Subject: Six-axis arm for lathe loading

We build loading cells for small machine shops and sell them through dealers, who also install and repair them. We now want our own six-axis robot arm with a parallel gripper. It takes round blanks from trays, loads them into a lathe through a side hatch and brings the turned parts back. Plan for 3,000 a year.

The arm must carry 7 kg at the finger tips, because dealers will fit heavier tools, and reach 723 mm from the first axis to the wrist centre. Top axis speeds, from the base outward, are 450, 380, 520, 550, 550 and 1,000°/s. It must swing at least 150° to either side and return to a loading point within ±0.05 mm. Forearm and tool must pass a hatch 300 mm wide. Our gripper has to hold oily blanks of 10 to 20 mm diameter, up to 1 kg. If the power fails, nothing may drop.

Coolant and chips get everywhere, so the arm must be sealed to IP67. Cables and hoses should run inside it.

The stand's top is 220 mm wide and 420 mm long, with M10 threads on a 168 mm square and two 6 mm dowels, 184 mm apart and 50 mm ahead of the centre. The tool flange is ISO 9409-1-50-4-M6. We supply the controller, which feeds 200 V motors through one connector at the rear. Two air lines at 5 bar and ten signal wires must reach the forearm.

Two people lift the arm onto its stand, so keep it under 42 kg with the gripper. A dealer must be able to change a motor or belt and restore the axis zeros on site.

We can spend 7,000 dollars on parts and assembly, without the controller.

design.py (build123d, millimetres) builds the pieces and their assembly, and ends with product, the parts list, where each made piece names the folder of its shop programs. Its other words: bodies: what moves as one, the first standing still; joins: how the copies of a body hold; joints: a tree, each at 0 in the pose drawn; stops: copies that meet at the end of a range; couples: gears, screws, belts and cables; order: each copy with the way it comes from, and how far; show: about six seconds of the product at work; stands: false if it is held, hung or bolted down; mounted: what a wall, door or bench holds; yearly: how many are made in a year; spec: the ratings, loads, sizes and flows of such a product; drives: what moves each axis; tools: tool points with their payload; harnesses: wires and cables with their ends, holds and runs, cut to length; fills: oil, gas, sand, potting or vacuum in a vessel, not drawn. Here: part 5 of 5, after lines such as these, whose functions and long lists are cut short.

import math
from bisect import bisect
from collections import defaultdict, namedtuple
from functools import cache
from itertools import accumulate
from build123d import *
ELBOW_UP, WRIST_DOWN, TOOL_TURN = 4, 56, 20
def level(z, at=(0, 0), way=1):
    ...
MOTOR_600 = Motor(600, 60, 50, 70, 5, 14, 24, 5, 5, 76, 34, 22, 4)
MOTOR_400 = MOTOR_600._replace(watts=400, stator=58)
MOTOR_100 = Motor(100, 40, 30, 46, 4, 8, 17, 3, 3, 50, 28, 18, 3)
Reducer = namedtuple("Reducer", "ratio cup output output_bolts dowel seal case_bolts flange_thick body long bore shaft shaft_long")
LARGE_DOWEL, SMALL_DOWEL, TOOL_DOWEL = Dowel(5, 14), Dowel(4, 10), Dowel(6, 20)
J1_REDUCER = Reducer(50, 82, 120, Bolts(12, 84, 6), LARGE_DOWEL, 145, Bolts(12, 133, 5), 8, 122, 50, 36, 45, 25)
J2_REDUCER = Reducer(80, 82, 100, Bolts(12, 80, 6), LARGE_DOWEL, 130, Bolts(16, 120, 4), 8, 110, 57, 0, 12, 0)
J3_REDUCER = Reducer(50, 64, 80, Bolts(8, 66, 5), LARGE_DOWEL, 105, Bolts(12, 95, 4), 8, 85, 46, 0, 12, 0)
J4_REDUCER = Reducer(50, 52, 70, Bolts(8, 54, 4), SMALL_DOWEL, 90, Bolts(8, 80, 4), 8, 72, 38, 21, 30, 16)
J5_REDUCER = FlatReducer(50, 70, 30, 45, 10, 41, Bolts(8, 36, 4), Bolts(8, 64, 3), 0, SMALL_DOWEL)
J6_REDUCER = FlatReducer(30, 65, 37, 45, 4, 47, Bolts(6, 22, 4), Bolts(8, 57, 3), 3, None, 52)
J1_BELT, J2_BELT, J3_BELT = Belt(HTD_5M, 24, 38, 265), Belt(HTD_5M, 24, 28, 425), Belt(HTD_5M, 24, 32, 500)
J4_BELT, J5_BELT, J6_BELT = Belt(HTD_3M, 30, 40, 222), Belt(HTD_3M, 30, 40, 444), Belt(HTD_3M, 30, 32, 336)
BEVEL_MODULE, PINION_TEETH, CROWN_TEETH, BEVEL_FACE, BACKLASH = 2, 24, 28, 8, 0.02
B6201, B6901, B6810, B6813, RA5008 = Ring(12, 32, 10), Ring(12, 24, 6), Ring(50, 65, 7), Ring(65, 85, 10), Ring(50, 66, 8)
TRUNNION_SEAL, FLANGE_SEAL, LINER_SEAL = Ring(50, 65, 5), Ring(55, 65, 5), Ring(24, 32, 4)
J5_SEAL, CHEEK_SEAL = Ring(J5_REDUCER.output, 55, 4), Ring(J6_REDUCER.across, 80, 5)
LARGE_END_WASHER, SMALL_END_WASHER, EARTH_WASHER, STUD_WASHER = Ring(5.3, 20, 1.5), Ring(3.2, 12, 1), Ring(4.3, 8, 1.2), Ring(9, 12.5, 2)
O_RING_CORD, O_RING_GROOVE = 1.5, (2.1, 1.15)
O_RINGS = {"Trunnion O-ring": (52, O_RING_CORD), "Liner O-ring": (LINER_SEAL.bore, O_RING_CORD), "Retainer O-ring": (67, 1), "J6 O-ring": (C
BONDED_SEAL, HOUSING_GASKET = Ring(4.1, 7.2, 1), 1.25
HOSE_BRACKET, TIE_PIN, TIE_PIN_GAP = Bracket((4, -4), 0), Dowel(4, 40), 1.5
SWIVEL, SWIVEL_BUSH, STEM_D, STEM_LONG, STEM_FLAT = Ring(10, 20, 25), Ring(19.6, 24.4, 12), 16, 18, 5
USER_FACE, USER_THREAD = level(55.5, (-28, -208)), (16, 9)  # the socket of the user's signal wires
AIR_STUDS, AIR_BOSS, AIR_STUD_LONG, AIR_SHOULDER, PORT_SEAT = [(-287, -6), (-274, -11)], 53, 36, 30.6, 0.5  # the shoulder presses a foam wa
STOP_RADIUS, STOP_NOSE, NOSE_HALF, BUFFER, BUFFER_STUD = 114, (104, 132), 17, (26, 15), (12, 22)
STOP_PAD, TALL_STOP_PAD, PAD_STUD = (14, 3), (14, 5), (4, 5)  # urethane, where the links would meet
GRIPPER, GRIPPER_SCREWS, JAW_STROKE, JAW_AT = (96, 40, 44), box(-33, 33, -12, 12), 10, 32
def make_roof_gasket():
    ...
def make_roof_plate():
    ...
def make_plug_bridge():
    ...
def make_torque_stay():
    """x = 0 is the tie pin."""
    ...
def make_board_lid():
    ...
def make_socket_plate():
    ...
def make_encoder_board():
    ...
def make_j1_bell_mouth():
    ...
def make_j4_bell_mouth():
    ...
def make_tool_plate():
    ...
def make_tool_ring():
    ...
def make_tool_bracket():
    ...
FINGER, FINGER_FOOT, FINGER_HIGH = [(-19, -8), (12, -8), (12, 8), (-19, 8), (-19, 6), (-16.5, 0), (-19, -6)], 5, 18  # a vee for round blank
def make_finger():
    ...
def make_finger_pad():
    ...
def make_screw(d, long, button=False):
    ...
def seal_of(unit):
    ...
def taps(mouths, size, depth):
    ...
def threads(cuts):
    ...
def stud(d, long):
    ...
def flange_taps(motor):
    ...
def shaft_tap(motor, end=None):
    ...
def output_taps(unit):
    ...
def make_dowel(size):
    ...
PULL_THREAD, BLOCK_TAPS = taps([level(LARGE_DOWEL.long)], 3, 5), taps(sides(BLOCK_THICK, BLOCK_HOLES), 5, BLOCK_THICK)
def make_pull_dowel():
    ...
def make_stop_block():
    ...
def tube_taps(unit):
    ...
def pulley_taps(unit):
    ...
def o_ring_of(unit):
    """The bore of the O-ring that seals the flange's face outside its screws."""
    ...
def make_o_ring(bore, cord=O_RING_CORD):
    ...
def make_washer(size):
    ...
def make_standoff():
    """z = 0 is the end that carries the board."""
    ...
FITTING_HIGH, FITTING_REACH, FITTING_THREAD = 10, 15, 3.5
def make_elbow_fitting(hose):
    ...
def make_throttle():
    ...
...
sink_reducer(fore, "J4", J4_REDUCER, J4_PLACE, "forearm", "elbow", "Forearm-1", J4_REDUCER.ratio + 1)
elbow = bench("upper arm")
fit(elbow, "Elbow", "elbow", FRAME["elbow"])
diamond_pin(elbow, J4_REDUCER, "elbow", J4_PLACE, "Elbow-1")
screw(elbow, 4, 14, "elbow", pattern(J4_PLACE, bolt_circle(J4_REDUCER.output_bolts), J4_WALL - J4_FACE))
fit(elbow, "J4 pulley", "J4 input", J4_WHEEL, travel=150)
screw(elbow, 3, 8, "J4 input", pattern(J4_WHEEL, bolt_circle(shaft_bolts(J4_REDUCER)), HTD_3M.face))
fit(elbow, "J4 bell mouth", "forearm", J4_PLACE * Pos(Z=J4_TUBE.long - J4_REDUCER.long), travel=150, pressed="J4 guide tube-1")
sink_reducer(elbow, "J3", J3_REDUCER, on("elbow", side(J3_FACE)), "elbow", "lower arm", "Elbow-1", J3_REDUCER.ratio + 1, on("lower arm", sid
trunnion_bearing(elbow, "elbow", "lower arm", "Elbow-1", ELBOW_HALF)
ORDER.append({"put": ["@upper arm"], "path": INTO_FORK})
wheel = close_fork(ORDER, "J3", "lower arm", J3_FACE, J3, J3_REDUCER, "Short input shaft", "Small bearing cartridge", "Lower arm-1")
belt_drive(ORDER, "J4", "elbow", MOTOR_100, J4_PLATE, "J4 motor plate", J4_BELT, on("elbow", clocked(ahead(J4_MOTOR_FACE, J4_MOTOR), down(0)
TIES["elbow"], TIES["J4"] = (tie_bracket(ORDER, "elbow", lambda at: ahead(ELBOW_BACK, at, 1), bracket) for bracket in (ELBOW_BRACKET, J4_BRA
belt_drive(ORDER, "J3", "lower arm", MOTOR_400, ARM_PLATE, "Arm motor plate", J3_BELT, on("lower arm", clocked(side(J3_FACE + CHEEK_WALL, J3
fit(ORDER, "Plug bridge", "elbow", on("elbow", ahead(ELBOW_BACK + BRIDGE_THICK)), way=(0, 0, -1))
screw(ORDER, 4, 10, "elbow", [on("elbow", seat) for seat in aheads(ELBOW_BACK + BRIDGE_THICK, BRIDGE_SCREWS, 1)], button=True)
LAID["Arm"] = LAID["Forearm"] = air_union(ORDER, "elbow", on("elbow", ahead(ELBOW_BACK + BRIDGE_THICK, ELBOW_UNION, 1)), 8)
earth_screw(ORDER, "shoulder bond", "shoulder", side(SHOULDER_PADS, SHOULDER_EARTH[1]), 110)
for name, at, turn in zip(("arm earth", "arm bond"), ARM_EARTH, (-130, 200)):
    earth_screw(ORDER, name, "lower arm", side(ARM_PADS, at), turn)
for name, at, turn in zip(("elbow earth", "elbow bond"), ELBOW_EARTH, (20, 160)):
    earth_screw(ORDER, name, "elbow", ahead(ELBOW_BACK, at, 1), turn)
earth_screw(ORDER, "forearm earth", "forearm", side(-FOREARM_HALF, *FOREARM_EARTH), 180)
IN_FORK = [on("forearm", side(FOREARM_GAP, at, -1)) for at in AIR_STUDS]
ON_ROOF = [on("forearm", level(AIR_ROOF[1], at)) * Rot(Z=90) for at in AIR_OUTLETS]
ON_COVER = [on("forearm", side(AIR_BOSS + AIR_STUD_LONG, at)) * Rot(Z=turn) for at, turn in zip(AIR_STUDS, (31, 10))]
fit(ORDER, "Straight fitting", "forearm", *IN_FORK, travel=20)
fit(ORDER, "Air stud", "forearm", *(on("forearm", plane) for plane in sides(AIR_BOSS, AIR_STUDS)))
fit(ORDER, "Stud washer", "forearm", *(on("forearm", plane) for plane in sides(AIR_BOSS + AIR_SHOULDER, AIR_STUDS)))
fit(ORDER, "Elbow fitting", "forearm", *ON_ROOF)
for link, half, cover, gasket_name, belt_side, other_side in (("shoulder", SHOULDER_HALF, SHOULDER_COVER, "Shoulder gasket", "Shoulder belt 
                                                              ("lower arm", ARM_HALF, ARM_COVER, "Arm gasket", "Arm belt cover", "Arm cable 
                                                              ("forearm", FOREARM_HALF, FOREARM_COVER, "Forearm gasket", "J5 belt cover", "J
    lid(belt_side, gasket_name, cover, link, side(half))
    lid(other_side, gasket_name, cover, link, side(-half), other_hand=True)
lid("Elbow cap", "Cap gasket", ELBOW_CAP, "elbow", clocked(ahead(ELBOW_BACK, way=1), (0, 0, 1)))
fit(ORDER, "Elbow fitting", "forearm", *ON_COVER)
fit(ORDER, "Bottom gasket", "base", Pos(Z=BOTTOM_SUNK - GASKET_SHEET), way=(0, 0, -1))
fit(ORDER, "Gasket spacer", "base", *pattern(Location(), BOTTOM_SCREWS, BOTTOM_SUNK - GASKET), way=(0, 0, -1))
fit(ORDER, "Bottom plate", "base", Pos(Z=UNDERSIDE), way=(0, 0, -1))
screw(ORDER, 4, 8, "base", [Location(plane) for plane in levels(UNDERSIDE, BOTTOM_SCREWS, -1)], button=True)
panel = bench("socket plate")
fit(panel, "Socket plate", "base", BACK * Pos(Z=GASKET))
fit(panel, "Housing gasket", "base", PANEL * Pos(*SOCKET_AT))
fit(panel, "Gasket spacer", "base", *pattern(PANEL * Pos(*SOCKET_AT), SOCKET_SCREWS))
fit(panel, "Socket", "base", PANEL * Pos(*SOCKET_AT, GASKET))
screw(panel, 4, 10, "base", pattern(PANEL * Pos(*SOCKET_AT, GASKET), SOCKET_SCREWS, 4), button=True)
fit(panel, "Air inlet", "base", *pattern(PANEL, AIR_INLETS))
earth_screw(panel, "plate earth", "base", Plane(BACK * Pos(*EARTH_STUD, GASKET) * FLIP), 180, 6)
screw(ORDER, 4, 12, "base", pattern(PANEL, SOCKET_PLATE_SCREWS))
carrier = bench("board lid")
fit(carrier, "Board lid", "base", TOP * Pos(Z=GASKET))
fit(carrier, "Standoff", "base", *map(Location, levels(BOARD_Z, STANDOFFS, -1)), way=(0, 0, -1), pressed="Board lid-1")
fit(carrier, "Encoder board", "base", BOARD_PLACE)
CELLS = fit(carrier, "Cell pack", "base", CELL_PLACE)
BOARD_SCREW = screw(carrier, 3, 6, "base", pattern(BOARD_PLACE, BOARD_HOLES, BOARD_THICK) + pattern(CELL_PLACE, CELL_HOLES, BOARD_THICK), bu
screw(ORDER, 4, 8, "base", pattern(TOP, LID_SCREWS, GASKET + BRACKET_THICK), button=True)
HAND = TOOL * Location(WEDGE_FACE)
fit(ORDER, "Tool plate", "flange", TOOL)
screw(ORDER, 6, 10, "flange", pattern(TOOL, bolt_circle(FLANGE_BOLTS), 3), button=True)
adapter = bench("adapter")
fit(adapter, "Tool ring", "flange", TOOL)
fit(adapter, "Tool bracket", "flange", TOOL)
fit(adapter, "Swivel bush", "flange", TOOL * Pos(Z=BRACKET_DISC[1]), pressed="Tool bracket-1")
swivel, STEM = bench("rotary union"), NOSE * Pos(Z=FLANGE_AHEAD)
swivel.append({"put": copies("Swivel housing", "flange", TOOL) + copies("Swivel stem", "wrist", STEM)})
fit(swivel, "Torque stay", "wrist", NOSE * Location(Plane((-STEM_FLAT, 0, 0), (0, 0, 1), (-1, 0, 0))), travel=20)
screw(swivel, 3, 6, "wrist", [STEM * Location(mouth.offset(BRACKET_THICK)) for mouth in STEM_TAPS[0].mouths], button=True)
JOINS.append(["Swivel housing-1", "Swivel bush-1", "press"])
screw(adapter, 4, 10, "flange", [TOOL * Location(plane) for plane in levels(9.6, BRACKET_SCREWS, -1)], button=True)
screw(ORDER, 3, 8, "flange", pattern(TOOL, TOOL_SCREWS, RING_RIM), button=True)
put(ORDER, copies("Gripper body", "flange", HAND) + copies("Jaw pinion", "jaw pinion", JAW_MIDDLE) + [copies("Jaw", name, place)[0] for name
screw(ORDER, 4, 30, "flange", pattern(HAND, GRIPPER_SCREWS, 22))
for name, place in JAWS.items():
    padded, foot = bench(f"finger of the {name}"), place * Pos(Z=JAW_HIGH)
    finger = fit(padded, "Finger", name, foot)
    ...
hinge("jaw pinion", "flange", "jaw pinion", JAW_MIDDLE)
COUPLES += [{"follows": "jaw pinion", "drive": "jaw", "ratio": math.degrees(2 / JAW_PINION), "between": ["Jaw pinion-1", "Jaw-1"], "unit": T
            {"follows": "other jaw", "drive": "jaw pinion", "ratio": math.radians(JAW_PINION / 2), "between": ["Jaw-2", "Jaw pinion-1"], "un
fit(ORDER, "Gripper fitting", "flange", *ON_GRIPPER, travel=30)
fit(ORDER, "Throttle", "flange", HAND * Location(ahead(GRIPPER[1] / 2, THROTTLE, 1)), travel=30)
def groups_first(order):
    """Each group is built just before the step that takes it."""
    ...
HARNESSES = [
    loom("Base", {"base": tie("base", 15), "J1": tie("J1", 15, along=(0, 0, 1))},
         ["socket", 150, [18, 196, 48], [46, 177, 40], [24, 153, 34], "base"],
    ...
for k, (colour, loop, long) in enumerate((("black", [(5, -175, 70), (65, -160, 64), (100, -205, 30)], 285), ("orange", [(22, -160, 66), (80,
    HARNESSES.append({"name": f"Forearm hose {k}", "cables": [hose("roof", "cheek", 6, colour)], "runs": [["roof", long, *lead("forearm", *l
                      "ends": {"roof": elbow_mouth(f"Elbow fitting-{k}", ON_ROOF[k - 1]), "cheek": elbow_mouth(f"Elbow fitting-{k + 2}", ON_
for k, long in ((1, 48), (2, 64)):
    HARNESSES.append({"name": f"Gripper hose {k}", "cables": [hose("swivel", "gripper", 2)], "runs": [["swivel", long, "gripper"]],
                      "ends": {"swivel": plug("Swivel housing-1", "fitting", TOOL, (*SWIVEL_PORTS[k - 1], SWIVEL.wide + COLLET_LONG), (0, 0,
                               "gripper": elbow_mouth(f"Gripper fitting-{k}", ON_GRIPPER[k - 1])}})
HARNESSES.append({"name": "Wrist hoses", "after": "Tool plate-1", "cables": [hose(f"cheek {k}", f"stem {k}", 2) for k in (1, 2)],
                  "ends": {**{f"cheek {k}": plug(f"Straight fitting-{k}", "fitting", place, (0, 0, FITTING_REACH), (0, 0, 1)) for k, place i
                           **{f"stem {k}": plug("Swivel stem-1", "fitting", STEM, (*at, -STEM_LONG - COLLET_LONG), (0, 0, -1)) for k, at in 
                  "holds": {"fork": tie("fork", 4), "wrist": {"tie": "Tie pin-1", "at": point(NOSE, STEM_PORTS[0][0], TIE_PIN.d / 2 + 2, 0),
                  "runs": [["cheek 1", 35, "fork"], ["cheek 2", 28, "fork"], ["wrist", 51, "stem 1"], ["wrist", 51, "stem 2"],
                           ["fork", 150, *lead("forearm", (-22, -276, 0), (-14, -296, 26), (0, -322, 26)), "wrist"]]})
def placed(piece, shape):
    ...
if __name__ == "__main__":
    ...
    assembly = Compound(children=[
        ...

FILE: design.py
        *placed("Socket plate", make_socket_plate()),  # Socket plate
        *placed("Socket", make_socket()),  # Socket
        *placed("Air inlet", make_air_inlet()),  # Air inlet
        *placed("Earth washer", make_washer(EARTH_WASHER)),  # Earth washer
        *placed("Board lid", make_board_lid()),  # Board lid
        *placed("Standoff", make_standoff()),  # Standoff
        *placed("Encoder board", make_encoder_board()),  # Encoder board
        *placed("Cell pack", make_cell_pack()),  # Cell pack
        *placed("Dowel", make_dowel(TOOL_DOWEL)),  # Dowel
        *placed("Tool plate", make_tool_plate()),  # Tool plate
        *placed("Tool ring", make_tool_ring()),  # Tool ring
        *placed("Tool bracket", make_tool_bracket()),  # Tool bracket
        *placed("Gripper body", make_gripper_body()),  # Gripper body
        *placed("Jaw pinion", make_jaw_pinion()),  # Jaw pinion
        *placed("Jaw", make_jaw()),  # Jaw
        *placed("Finger", make_finger()),  # Finger
        *placed("Finger pad", make_finger_pad()),  # Finger pad
        *placed("Gripper fitting", make_elbow_fitting(2)),  # Gripper fitting
        *placed("Throttle", make_throttle()),  # Throttle
        *placed("Pull dowel 5x14", make_pull_dowel()),  # Pull dowel 5x14
        *placed("Stop block", make_stop_block()),  # Stop block
        *placed("Trunnion O-ring", make_o_ring(*O_RINGS["Trunnion O-ring"])),  # Trunnion O-ring
        *placed("Liner O-ring", make_o_ring(*O_RINGS["Liner O-ring"])),  # Liner O-ring
        *placed("Retainer O-ring", make_o_ring(*O_RINGS["Retainer O-ring"])),  # Retainer O-ring
        *placed("J6 O-ring", make_o_ring(*O_RINGS["J6 O-ring"])),  # J6 O-ring
        *placed("Bonded seal", make_washer(BONDED_SEAL)),  # Bonded seal
        *placed("Housing gasket", make_housing_gasket()),  # Housing gasket
        *placed("J1 bell mouth", make_j1_bell_mouth()),  # J1 bell mouth
        *placed("J4 bell mouth", make_j4_bell_mouth()),  # J4 bell mouth
        *placed("Roof gasket", make_roof_gasket()),  # Roof gasket
        *placed("Roof plate", make_roof_plate()),  # Roof plate
        *placed("Plug bridge", make_plug_bridge()),  # Plug bridge
        *placed("Air union", make_air_union()),  # Air union
        *placed("Swivel bush", make_washer(SWIVEL_BUSH)),  # Swivel bush
        *placed("Swivel housing", make_swivel_housing()),  # Swivel housing
        *placed("Swivel stem", make_swivel_stem()),  # Swivel stem
        *placed("Torque stay", make_torque_stay()),  # Torque stay
        *placed("Tie pin", make_dowel(TIE_PIN)),  # Tie pin
        *placed("Button screw M3x6", make_screw(3, 6, button=True)),  # Button screw M3x6
        *placed("Button screw M3x8", make_screw(3, 8, button=True)),  # Button screw M3x8
        *placed("Button screw M4x10", make_screw(4, 10, button=True)),  # Button screw M4x10
        *placed("Button screw M4x12", make_screw(4, 12, button=True)),  # Button screw M4x12
        *placed("Button screw M4x16", make_screw(4, 16, button=True)),  # Button screw M4x16
        *placed("Button screw M4x6", make_screw(4, 6, button=True)),  # Button screw M4x6
        *placed("Button screw M4x8", make_screw(4, 8, button=True)),  # Button screw M4x8
        *placed("Button screw M5x10", make_screw(5, 10, button=True)),  # Button screw M5x10
        *placed("Button screw M5x12", make_screw(5, 12, button=True)),  # Button screw M5x12
        *placed("Button screw M6x10", make_screw(6, 10, button=True)),  # Button screw M6x10
        *placed("Cap screw M3x10", make_screw(3, 10)),  # Cap screw M3x10
        *placed("Cap screw M3x16", make_screw(3, 16)),  # Cap screw M3x16
        *placed("Cap screw M3x25", make_screw(3, 25)),  # Cap screw M3x25
        *placed("Cap screw M3x35", make_screw(3, 35)),  # Cap screw M3x35
        *placed("Cap screw M3x8", make_screw(3, 8)),  # Cap screw M3x8
        *placed("Cap screw M4x10", make_screw(4, 10)),  # Cap screw M4x10
        *placed("Cap screw M4x12", make_screw(4, 12)),  # Cap screw M4x12
        *placed("Cap screw M4x14", make_screw(4, 14)),  # Cap screw M4x14
        *placed("Cap screw M4x16", make_screw(4, 16)),  # Cap screw M4x16
        *placed("Cap screw M4x25", make_screw(4, 25)),  # Cap screw M4x25
        *placed("Cap screw M4x30", make_screw(4, 30)),  # Cap screw M4x30
        *placed("Cap screw M5x12", make_screw(5, 12)),  # Cap screw M5x12
        *placed("Cap screw M5x16", make_screw(5, 16)),  # Cap screw M5x16
        *placed("Cap screw M5x20", make_screw(5, 20)),  # Cap screw M5x20
        *placed("Cap screw M6x16", make_screw(6, 16)),  # Cap screw M6x16
        *placed("Cap screw M6x20", make_screw(6, 20)),  # Cap screw M6x20
    ])


# ---------------------------------------------------------------- the product
GREY, WHITE = "#596164 paint", "#ecebec paint"


def made(material, finish, *names):
    return {name: {"folder": name.lower().replace(" ", "_"), "material": material, "finish": finish} for name in names}


def bought(name, material, finish, grams, threaded=()):
    return {"bought": name, "material": material, "finish": finish, "grams": grams, **({"threads": threaded} if threaded else {})}


PIECES = {
    # The castings go out to be solution treated and aged to T6 before they are machined; that step isn't listed
    **made("aluminium A356", GREY, "Base", "Shoulder", "Lower arm"),
    **made("aluminium A356", WHITE, "Elbow", "Forearm", "Wrist body"),
    **made("PC-ABS", "#ecebec plastic", "Shoulder belt cover", "Shoulder cable cover", "Arm belt cover", "Arm cable cover", "J5 belt cover", "J6 belt cover", "Elbow cap"),
    **made("PC-ABS", "#3c4245 plastic", "Motor hood"),
    **made("foam", "grey rubber", "Shoulder gasket", "Arm gasket", "Forearm gasket", "Cap gasket", "Hood gasket", "Bottom gasket", "Socket gasket", "Lid gasket"),
    **made("steel DC01", "zinc steel", "Bottom plate", "Board lid", "J4 motor plate", "Wrist motor plate", "Cable bracket", "Long cable bracket"),
    **made("mild steel S235", "zinc steel", "Socket plate", "J1 motor plate", "Arm motor plate"),
    **made("aluminium 7075-T6", "aluminium", "Large motor pulley", "Small motor pulley", *(f"{axis} pulley" for axis in sorted(MOTORS)), "Bearing cartridge", "Small bearing cartridge", "Tilt hub", "Finger"),
    **made("aluminium 6061-T6", WHITE, "Bearing retainer"),
    **made("alloy steel 42CrMo4", "blackened steel", "Input shaft", "Short input shaft"),
    **made("alloy steel 42CrMo4", "nickel", "Tool flange", "Trunnion"),
    **made("alloy steel 42CrMo4", "steel", "Bevel pinion", "Crown gear"),
    **made("stainless steel 420", "stainless steel", "Wrist liner"),
    **made("rubber NBR", "black rubber", "Finger pad"),
    **made("aluminium 6061-T6", "grey anodised aluminium", "J1 guide tube", "J4 guide tube"),
    **made("aluminium 6061-T6", "black anodised aluminium", "Tool plate", "Tool ring"),
    **made("aluminium 6061-T6", "#d98a26 anodised aluminium", "Tool bracket"),
    **made("FR4", "green", "Encoder board"),
    **made("aluminium 6061-T6", "grey anodised aluminium", "J1 bell mouth", "J4 bell mouth"),
    **made("steel C45", "zinc steel", "Stop pin"),
    **made("aluminium 5052-H32", "black anodised aluminium", "Roof plate"),
    **made("foam", "grey rubber", "Roof gasket"),
    **made("steel DC01", "zinc steel", "Plug bridge"),
    **made("stainless steel 304", "stainless steel", "Torque stay"),
    # Plugs, fittings, the studs of the stops and all screws but the earth screws have a locking coat, DIN 267-27, which also seals the threads that pass a wall; it isn't drawn
    **{name: {"bought": ("ISO7380 " if name.startswith("Button") else "ISO4762 ") + name.split()[-1]} for name in PLACES if " screw M" in name},
    "Plug": {"bought": "ISO4026 M6x6"},
    **{name: {"bought": "ISO2338 {}x{}".format(*size)} for name, size in (("Dowel", TOOL_DOWEL), ("Dowel 4x10", SMALL_DOWEL), ("Tie pin", TIE_PIN))},
    "Diamond pin 5x14": bought("diamond locating dowel pin 5x14, hardened and ground, shank 5 r6", "bearing steel", "steel", 1.8),
    "Diamond pin 4x10": bought("diamond locating dowel pin 4x10, hardened and ground, shank 4 r6", "bearing steel", "steel", 0.8),
    "Pull dowel 5x14": bought("dowel pin 5x14 with M3 pulling thread, hardened and ground to g6 for a push fit", "bearing steel", "steel", 1.8, threads(PULL_THREAD)),
    "Stop block": bought("urethane stop block 20x24x7.5, 95 Shore A, on a steel insert with two M5 threads", "TPU", "black rubber", 11, threads(BLOCK_TAPS)),
    **{name: bought("urethane stop pad {}x{} on a bonded M4 stud with a sealing lock coat".format(*size), "TPU", "black rubber", 1.5, stud(*PAD_STUD)) for name, size in (("Stop pad", STOP_PAD), ("Tall stop pad", TALL_STOP_PAD))},
    "Washer M6": {"bought": "ISO7089 M6"},
    "Cover sleeve": bought("knurled compression limiter 4.3x6x4.5", "stainless steel", "stainless steel", 0.5),
    "Tail washer": bought("washer ISO 7093 5.3x15x1.2", "steel", "blackened steel", 1.5),
    "User socket": bought("M12 panel socket, 12 poles, 30 V 1.5 A, IP67, M16x1.5, with its cap", "brass", "nickel", 20, stud(*USER_THREAD)),
    **{f"J{k} O-ring": {"bought": f"ORING {o_ring_of(unit)}x{O_RING_CORD}"} for k, unit in enumerate((J1_REDUCER, J2_REDUCER, J3_REDUCER, J4_REDUCER), 1)},
    **{name: {"bought": "ORING {}x{}".format(*size)} for name, size in O_RINGS.items()},
    "Bonded seal": bought("bonded sealing washer M4, 4.1x7.2x1, with a nitrile lip", "stainless steel", "stainless steel", 0.2),
    "Housing gasket": bought("flange gasket for a 16 B bulkhead housing", "rubber NBR", "black rubber", 3),
    "Air union": bought("twin push-in union for 4 mm tube, with a fixing hole", "plastic", "black plastic", 8),
    "Swivel bush": bought("nitrile bush 20x24x12", "rubber NBR", "black rubber", 2),
    **{name: bought("miniature two-passage pneumatic rotary union, 7 bar, with push-in ports for 2 mm tube", "stainless steel", "stainless steel", grams, threads(tapped))
       for name, grams, tapped in (("Swivel housing", 35, []), ("Swivel stem", 40, STEM_TAPS))},
    "Earth washer": bought("serrated contact washer 4.3x8x1.2", "steel", "zinc steel", 0.3),
    "Pinion shim": bought("shim ring 26x37x0.3, from a set in steps of 0.02", "steel", "steel", 1.3),
    "Gasket spacer": bought("spacer ring 4.2x6.4x1", "steel", "zinc steel", 0.14),
    "Stud washer": bought("closed-cell nitrile foam washer 9x12.5x2", "foam", "black rubber", 0.05),
    "Rubber plug": bought("ribbed nitrile sealing plug for a 6 hole", "rubber NBR", "black rubber", 0.4),
    "Tongue cap": bought("flat push-on edge cap for 12 x 1.5 strip", "rubber NBR", "black rubber", 0.5),
    "Standoff": bought("blind self-clinching standoff M3x12", "steel", "zinc steel", 1.9, threads(taps([Plane.XY], 3, 5.5))),
    "Throttle": bought("throttle screw M5 with knob", "brass", "black plastic", 5, stud(5, FITTING_THREAD)),
    "Key": bought("parallel key DIN 6885 A 4x4x12", "steel", "steel", 1.4),
    "Large end washer": bought("shaft end washer 5.3x20x1.5", "steel", "blackened steel", 3.4),
    "Small end washer": bought("shaft end washer 3.2x12x1", "steel", "blackened steel", 0.8),
    "Stop buffer": bought("urethane-sleeved stop bolt {}x{} with a steel collar, M12 with a sealing lock coat, class 12.9".format(*BUFFER), "steel", "black plastic", 46, stud(*BUFFER_STUD)),
    "Socket": bought("heavy-duty bulkhead socket 16 B, 72 crimp contacts and a first-make PE contact, 250 V 10 A", "aluminium", "grey paint", 190),
    "Cell pack": bought("battery pack of two lithium cells ER17330, 3.6 V, each with its protection diode, in a case with leads", "plastic", "black plastic", 34),
    "Air inlet": bought("push-in bulkhead union, 4 mm tube, M8x1", "brass", "nickel", 8, stud(8, 4)),
    "Air stud": bought("air port extension M5 with a collar and a hexagon socket, 36 long", "brass", "nickel", 16, stud(5, FITTING_THREAD) + threads(taps([level(AIR_STUD_LONG)], 5, 5))),
    "Straight fitting": bought("push-in fitting M5, 2 mm tube", "brass", "nickel", 3, stud(5, FITTING_THREAD)),
    "Elbow fitting": bought("push-in swivel elbow M5, 6 mm tube", "brass", "black plastic", 5, stud(5, FITTING_THREAD)),
    "Gripper fitting": bought("push-in swivel elbow M5, 2 mm tube", "brass", "black plastic", 3, stud(5, FITTING_THREAD)),
    "Small elbow fitting": bought("push-in swivel elbow M5, 4 mm tube", "brass", "black plastic", 4, stud(5, FITTING_THREAD)),
}
for part, material, finish, grams, tapped in (("Gripper body", "aluminium", "aluminium", 330, GRIPPER_TAPS), ("Jaw", "stainless steel", "steel", 40, JAW_TAPS), ("Jaw pinion", "steel", "steel", 2.5, [])):
    PIECES[part] = bought("pneumatic rack and pinion gripper actuator, two pistons of bore 25, stroke 20, with pressure-holding check valves", material, finish, grams, threads(tapped))
# Motors are ordered with a tapped flange and a short stepped shaft. Reducers are housed to this drawing round catalogue gear sets; their teeth and rollers are left out
for motor, masses in ((MOTOR_600, (1050, 400, 380, 70)), (MOTOR_400, (820, 330, 380, 70)), (MOTOR_100, (330, 110, 170, 40))):
    for part, grams, finish, tapped in zip(("stator", "rotor", "brake", "encoder"), masses, ("black paint", "steel", "aluminium", "black plastic"), (flange_taps(motor), shaft_tap(motor), [], [])):
        PIECES[f"{motor.watts} W {part}"] = bought(f"AC servo motor 200 V {motor.watts} W, 6500 rpm at most, with 24 V brake and 17-bit absolute encoder", "steel", finish, grams, threads(tapped))
for axis, size, masses, unit in (("J1", "32, hollow", (1700, 1350, 550), J1_REDUCER), ("J2", 32, (1450, 900, 300), J2_REDUCER), ("J3", 25, (720, 500, 160), J3_REDUCER),
                                 ("J4", "20, hollow", (460, 380, 160), J4_REDUCER), ("J5", "20, flat", (330, 230, 90), J5_REDUCER), ("J6", 17, (380, 190, 70), J6_REDUCER)):
    tapped = (tube_taps(unit), output_taps(unit), pulley_taps(unit)) if isinstance(unit, Reducer) else ([], output_taps(unit), shaft_tap(MOTOR_100, unit.shaft_end))
    for part, grams, finish, holes in zip(("reducer case", "flexspline", "wave generator"), masses, ("steel", "blackened steel", "steel"), tapped):
        PIECES[f"{axis} {part}"] = bought(f"strain wave reducer unit size {size}, {unit.ratio}:1, with crossed-roller bearing", "steel", finish, grams, threads(holes))
for axis, belt in zip(sorted(MOTORS), (J1_BELT, J2_BELT, J3_BELT, J4_BELT, J5_BELT, J6_BELT)):
    PIECES[f"{axis} belt"] = bought(f"toothed belt HTD {belt.long}-{belt.profile.pitch}M-{belt.profile.belt}", "rubber CR", "black rubber", round(belt.long * belt.profile.belt * belt.profile.pitch / 1250))
for name, kind, size, grams in (("6201", "sealed ball bearing 6201", B6201, 37), ("6901", "sealed ball bearing 6901 C3", B6901, 11),
                                ("6810", "sealed ball bearing 6810 C3", B6810, 52), ("6813", "sealed ball bearing 6813 C3", B6813, 128),
                                ("Crossed roller", "crossed-roller bearing RA5008", RA5008, 80)):
    PIECES.update({f"{name} {ring} ring": bought("{} {}x{}x{}".format(kind, *size), "bearing steel", "steel", grams / 2) for ring in ("inner", "outer")})
# Lip seals are drawn as fitted, without the oversize of their rubber
for name, size in (("J1 lip seal", seal_of(J1_REDUCER)), ("J2 lip seal", seal_of(J2_REDUCER)), ("J3 lip seal", seal_of(J3_REDUCER)), ("J4 lip seal", seal_of(J4_REDUCER)),
                   ("Trunnion seal", TRUNNION_SEAL), ("Flange seal", FLANGE_SEAL), ("Liner seal", LINER_SEAL), ("J5 lip seal", J5_SEAL), ("Cheek seal", CHEEK_SEAL)):
    PIECES[name] = bought("rotary shaft seal {}x{}x{}".format(*size), "rubber NBR", "black rubber", round(size.outside ** 2 / 350))

EFFICIENCY, OVERLOAD, RATED_RPM = 0.8, 3, 3000


def rating(axis, belt, ratio, limits, speed, bevel=1):
    """Rated and peak torque at the joint: the lower of what the motor gives and the reducer bears. Top speeds take up to 6,250 rpm."""
    given = MOTORS[axis][0].watts / (RATED_RPM * math.tau / 60) * belt.large / belt.small * ratio * EFFICIENCY
    return *(round(bevel * min(torque, limit), 1) for torque, limit in zip((given, OVERLOAD * given), limits)), speed

RATINGS = {row[0]: rating(*row) for row in (
    ("J1", J1_BELT, J1_REDUCER.ratio + 1, (140, 281), 450), ("J2", J2_BELT, J2_REDUCER.ratio + 1, (217, 395), 380),
    ("J3", J3_BELT, J3_REDUCER.ratio + 1, (72, 127), 520), ("J4", J4_BELT, J4_REDUCER.ratio + 1, (44, 73), 550),
    ("J5", J5_BELT, J5_REDUCER.ratio, (24, 39), 550), ("J6", J6_BELT, J6_REDUCER.ratio, (12, 16), 1000, CROWN_TEETH / PINION_TEETH))}
GRIP = round(0.85 * 2 * 0.5 * math.pi * 25 ** 2 / 4)  # both pistons at 5 bar, half of it on each jaw
IN_ELBOW = (FITTING_REACH - 2, 0, FITTING_HIGH)
PICK = {"J2": 38, "J3": 4, "J5": -4, "J6": TOOL_TURN}

product = {
    "name": "Six-axis machine tending robot arm",
    "yearly": 3000,
    "pieces": PIECES,
    "bodies": dict(BODIES),
    # The pressed bearing rings also have retaining compound, which isn't listed
    "joins": JOINS,
    "joints": JOINTS,
    # The bevel pair and the open crossed-roller ring run in lithium EP grease, NLGI 1, packed before the J6 reducer closes their chamber; the reducers come greased
    "fills": [{"in": "Wrist body-1", "of": "grease", "litres": 0.012}],
    "couples": COUPLES,
    "stops": [{"joint": "jaw", "at": 0, "between": ["Jaw-1", "Gripper body-1"]}, {"joint": "jaw", "at": JAW_STROKE, "between": ["Jaw-1", "Jaw-2"]}],
    "drives": [*({"joint": axis, "by": MOTORS[axis][2][:2], "rated": rated, "peak": peak, "speed": speed, "brake": True, **({"with": "J5"} if axis == "J6" else {})}
                 for axis, (rated, peak, speed) in RATINGS.items()),
               {"joint": "jaw", "by": ["Gripper body-1", "Jaw-1"], "rated": GRIP, "peak": GRIP, "speed": 100}],
    "tools": [{"on": "Tool flange-1", "at": point(HAND, 0, 0, GRIPPER[2] + JAW_HIGH + FINGER_HIGH), "payload_kg": 7}],
    "harnesses": HARNESSES,
    "order": groups_first(ORDER),
    "show": [{"move": PICK, "seconds": 1.2},  # down to the tray
             {"move": {"jaw": JAW_STROKE}, "seconds": 0.3},
             {"move": {"J2": -15, "J3": 20, "J5": 15}, "seconds": 0.9},
             {"move": {"J1": 170, "J4": 90, "J5": -WRIST_DOWN, "J6": -160}, "seconds": 1.5},  # round to the hatch
             {"move": {"J2": 45, "J3": -30, "J5": 30}, "seconds": 1},  # into the chuck
             {"move": {"jaw": 0}, "seconds": 0.3},
             {"move": {"J2": 0, "J3": 0}, "seconds": 0.8},
             {"move": {"J1": 0, "J4": 0, "J5": 0, "J6": 0}, "seconds": 1.4}],
    "stands": False,
    "mounted": ["Base-1"],
    "spec": {"grams": 36000 + 1100,
             "ip": 67, "mates": [["Tool flange-1", "PCD 50"]],
             "flows": [{"of": "air", "bar": 5, "in": point(start, *IN_ELBOW), "out": point(end, *at), "bore": 1}  # through the forearm's roof and cheek
                       for starts, ends, at in ((UNDER_ROOF, ON_ROOF, IN_ELBOW), (ON_COVER, IN_FORK, (0, 0, FITTING_REACH - 2))) for start, end in zip(starts, ends)]},
}
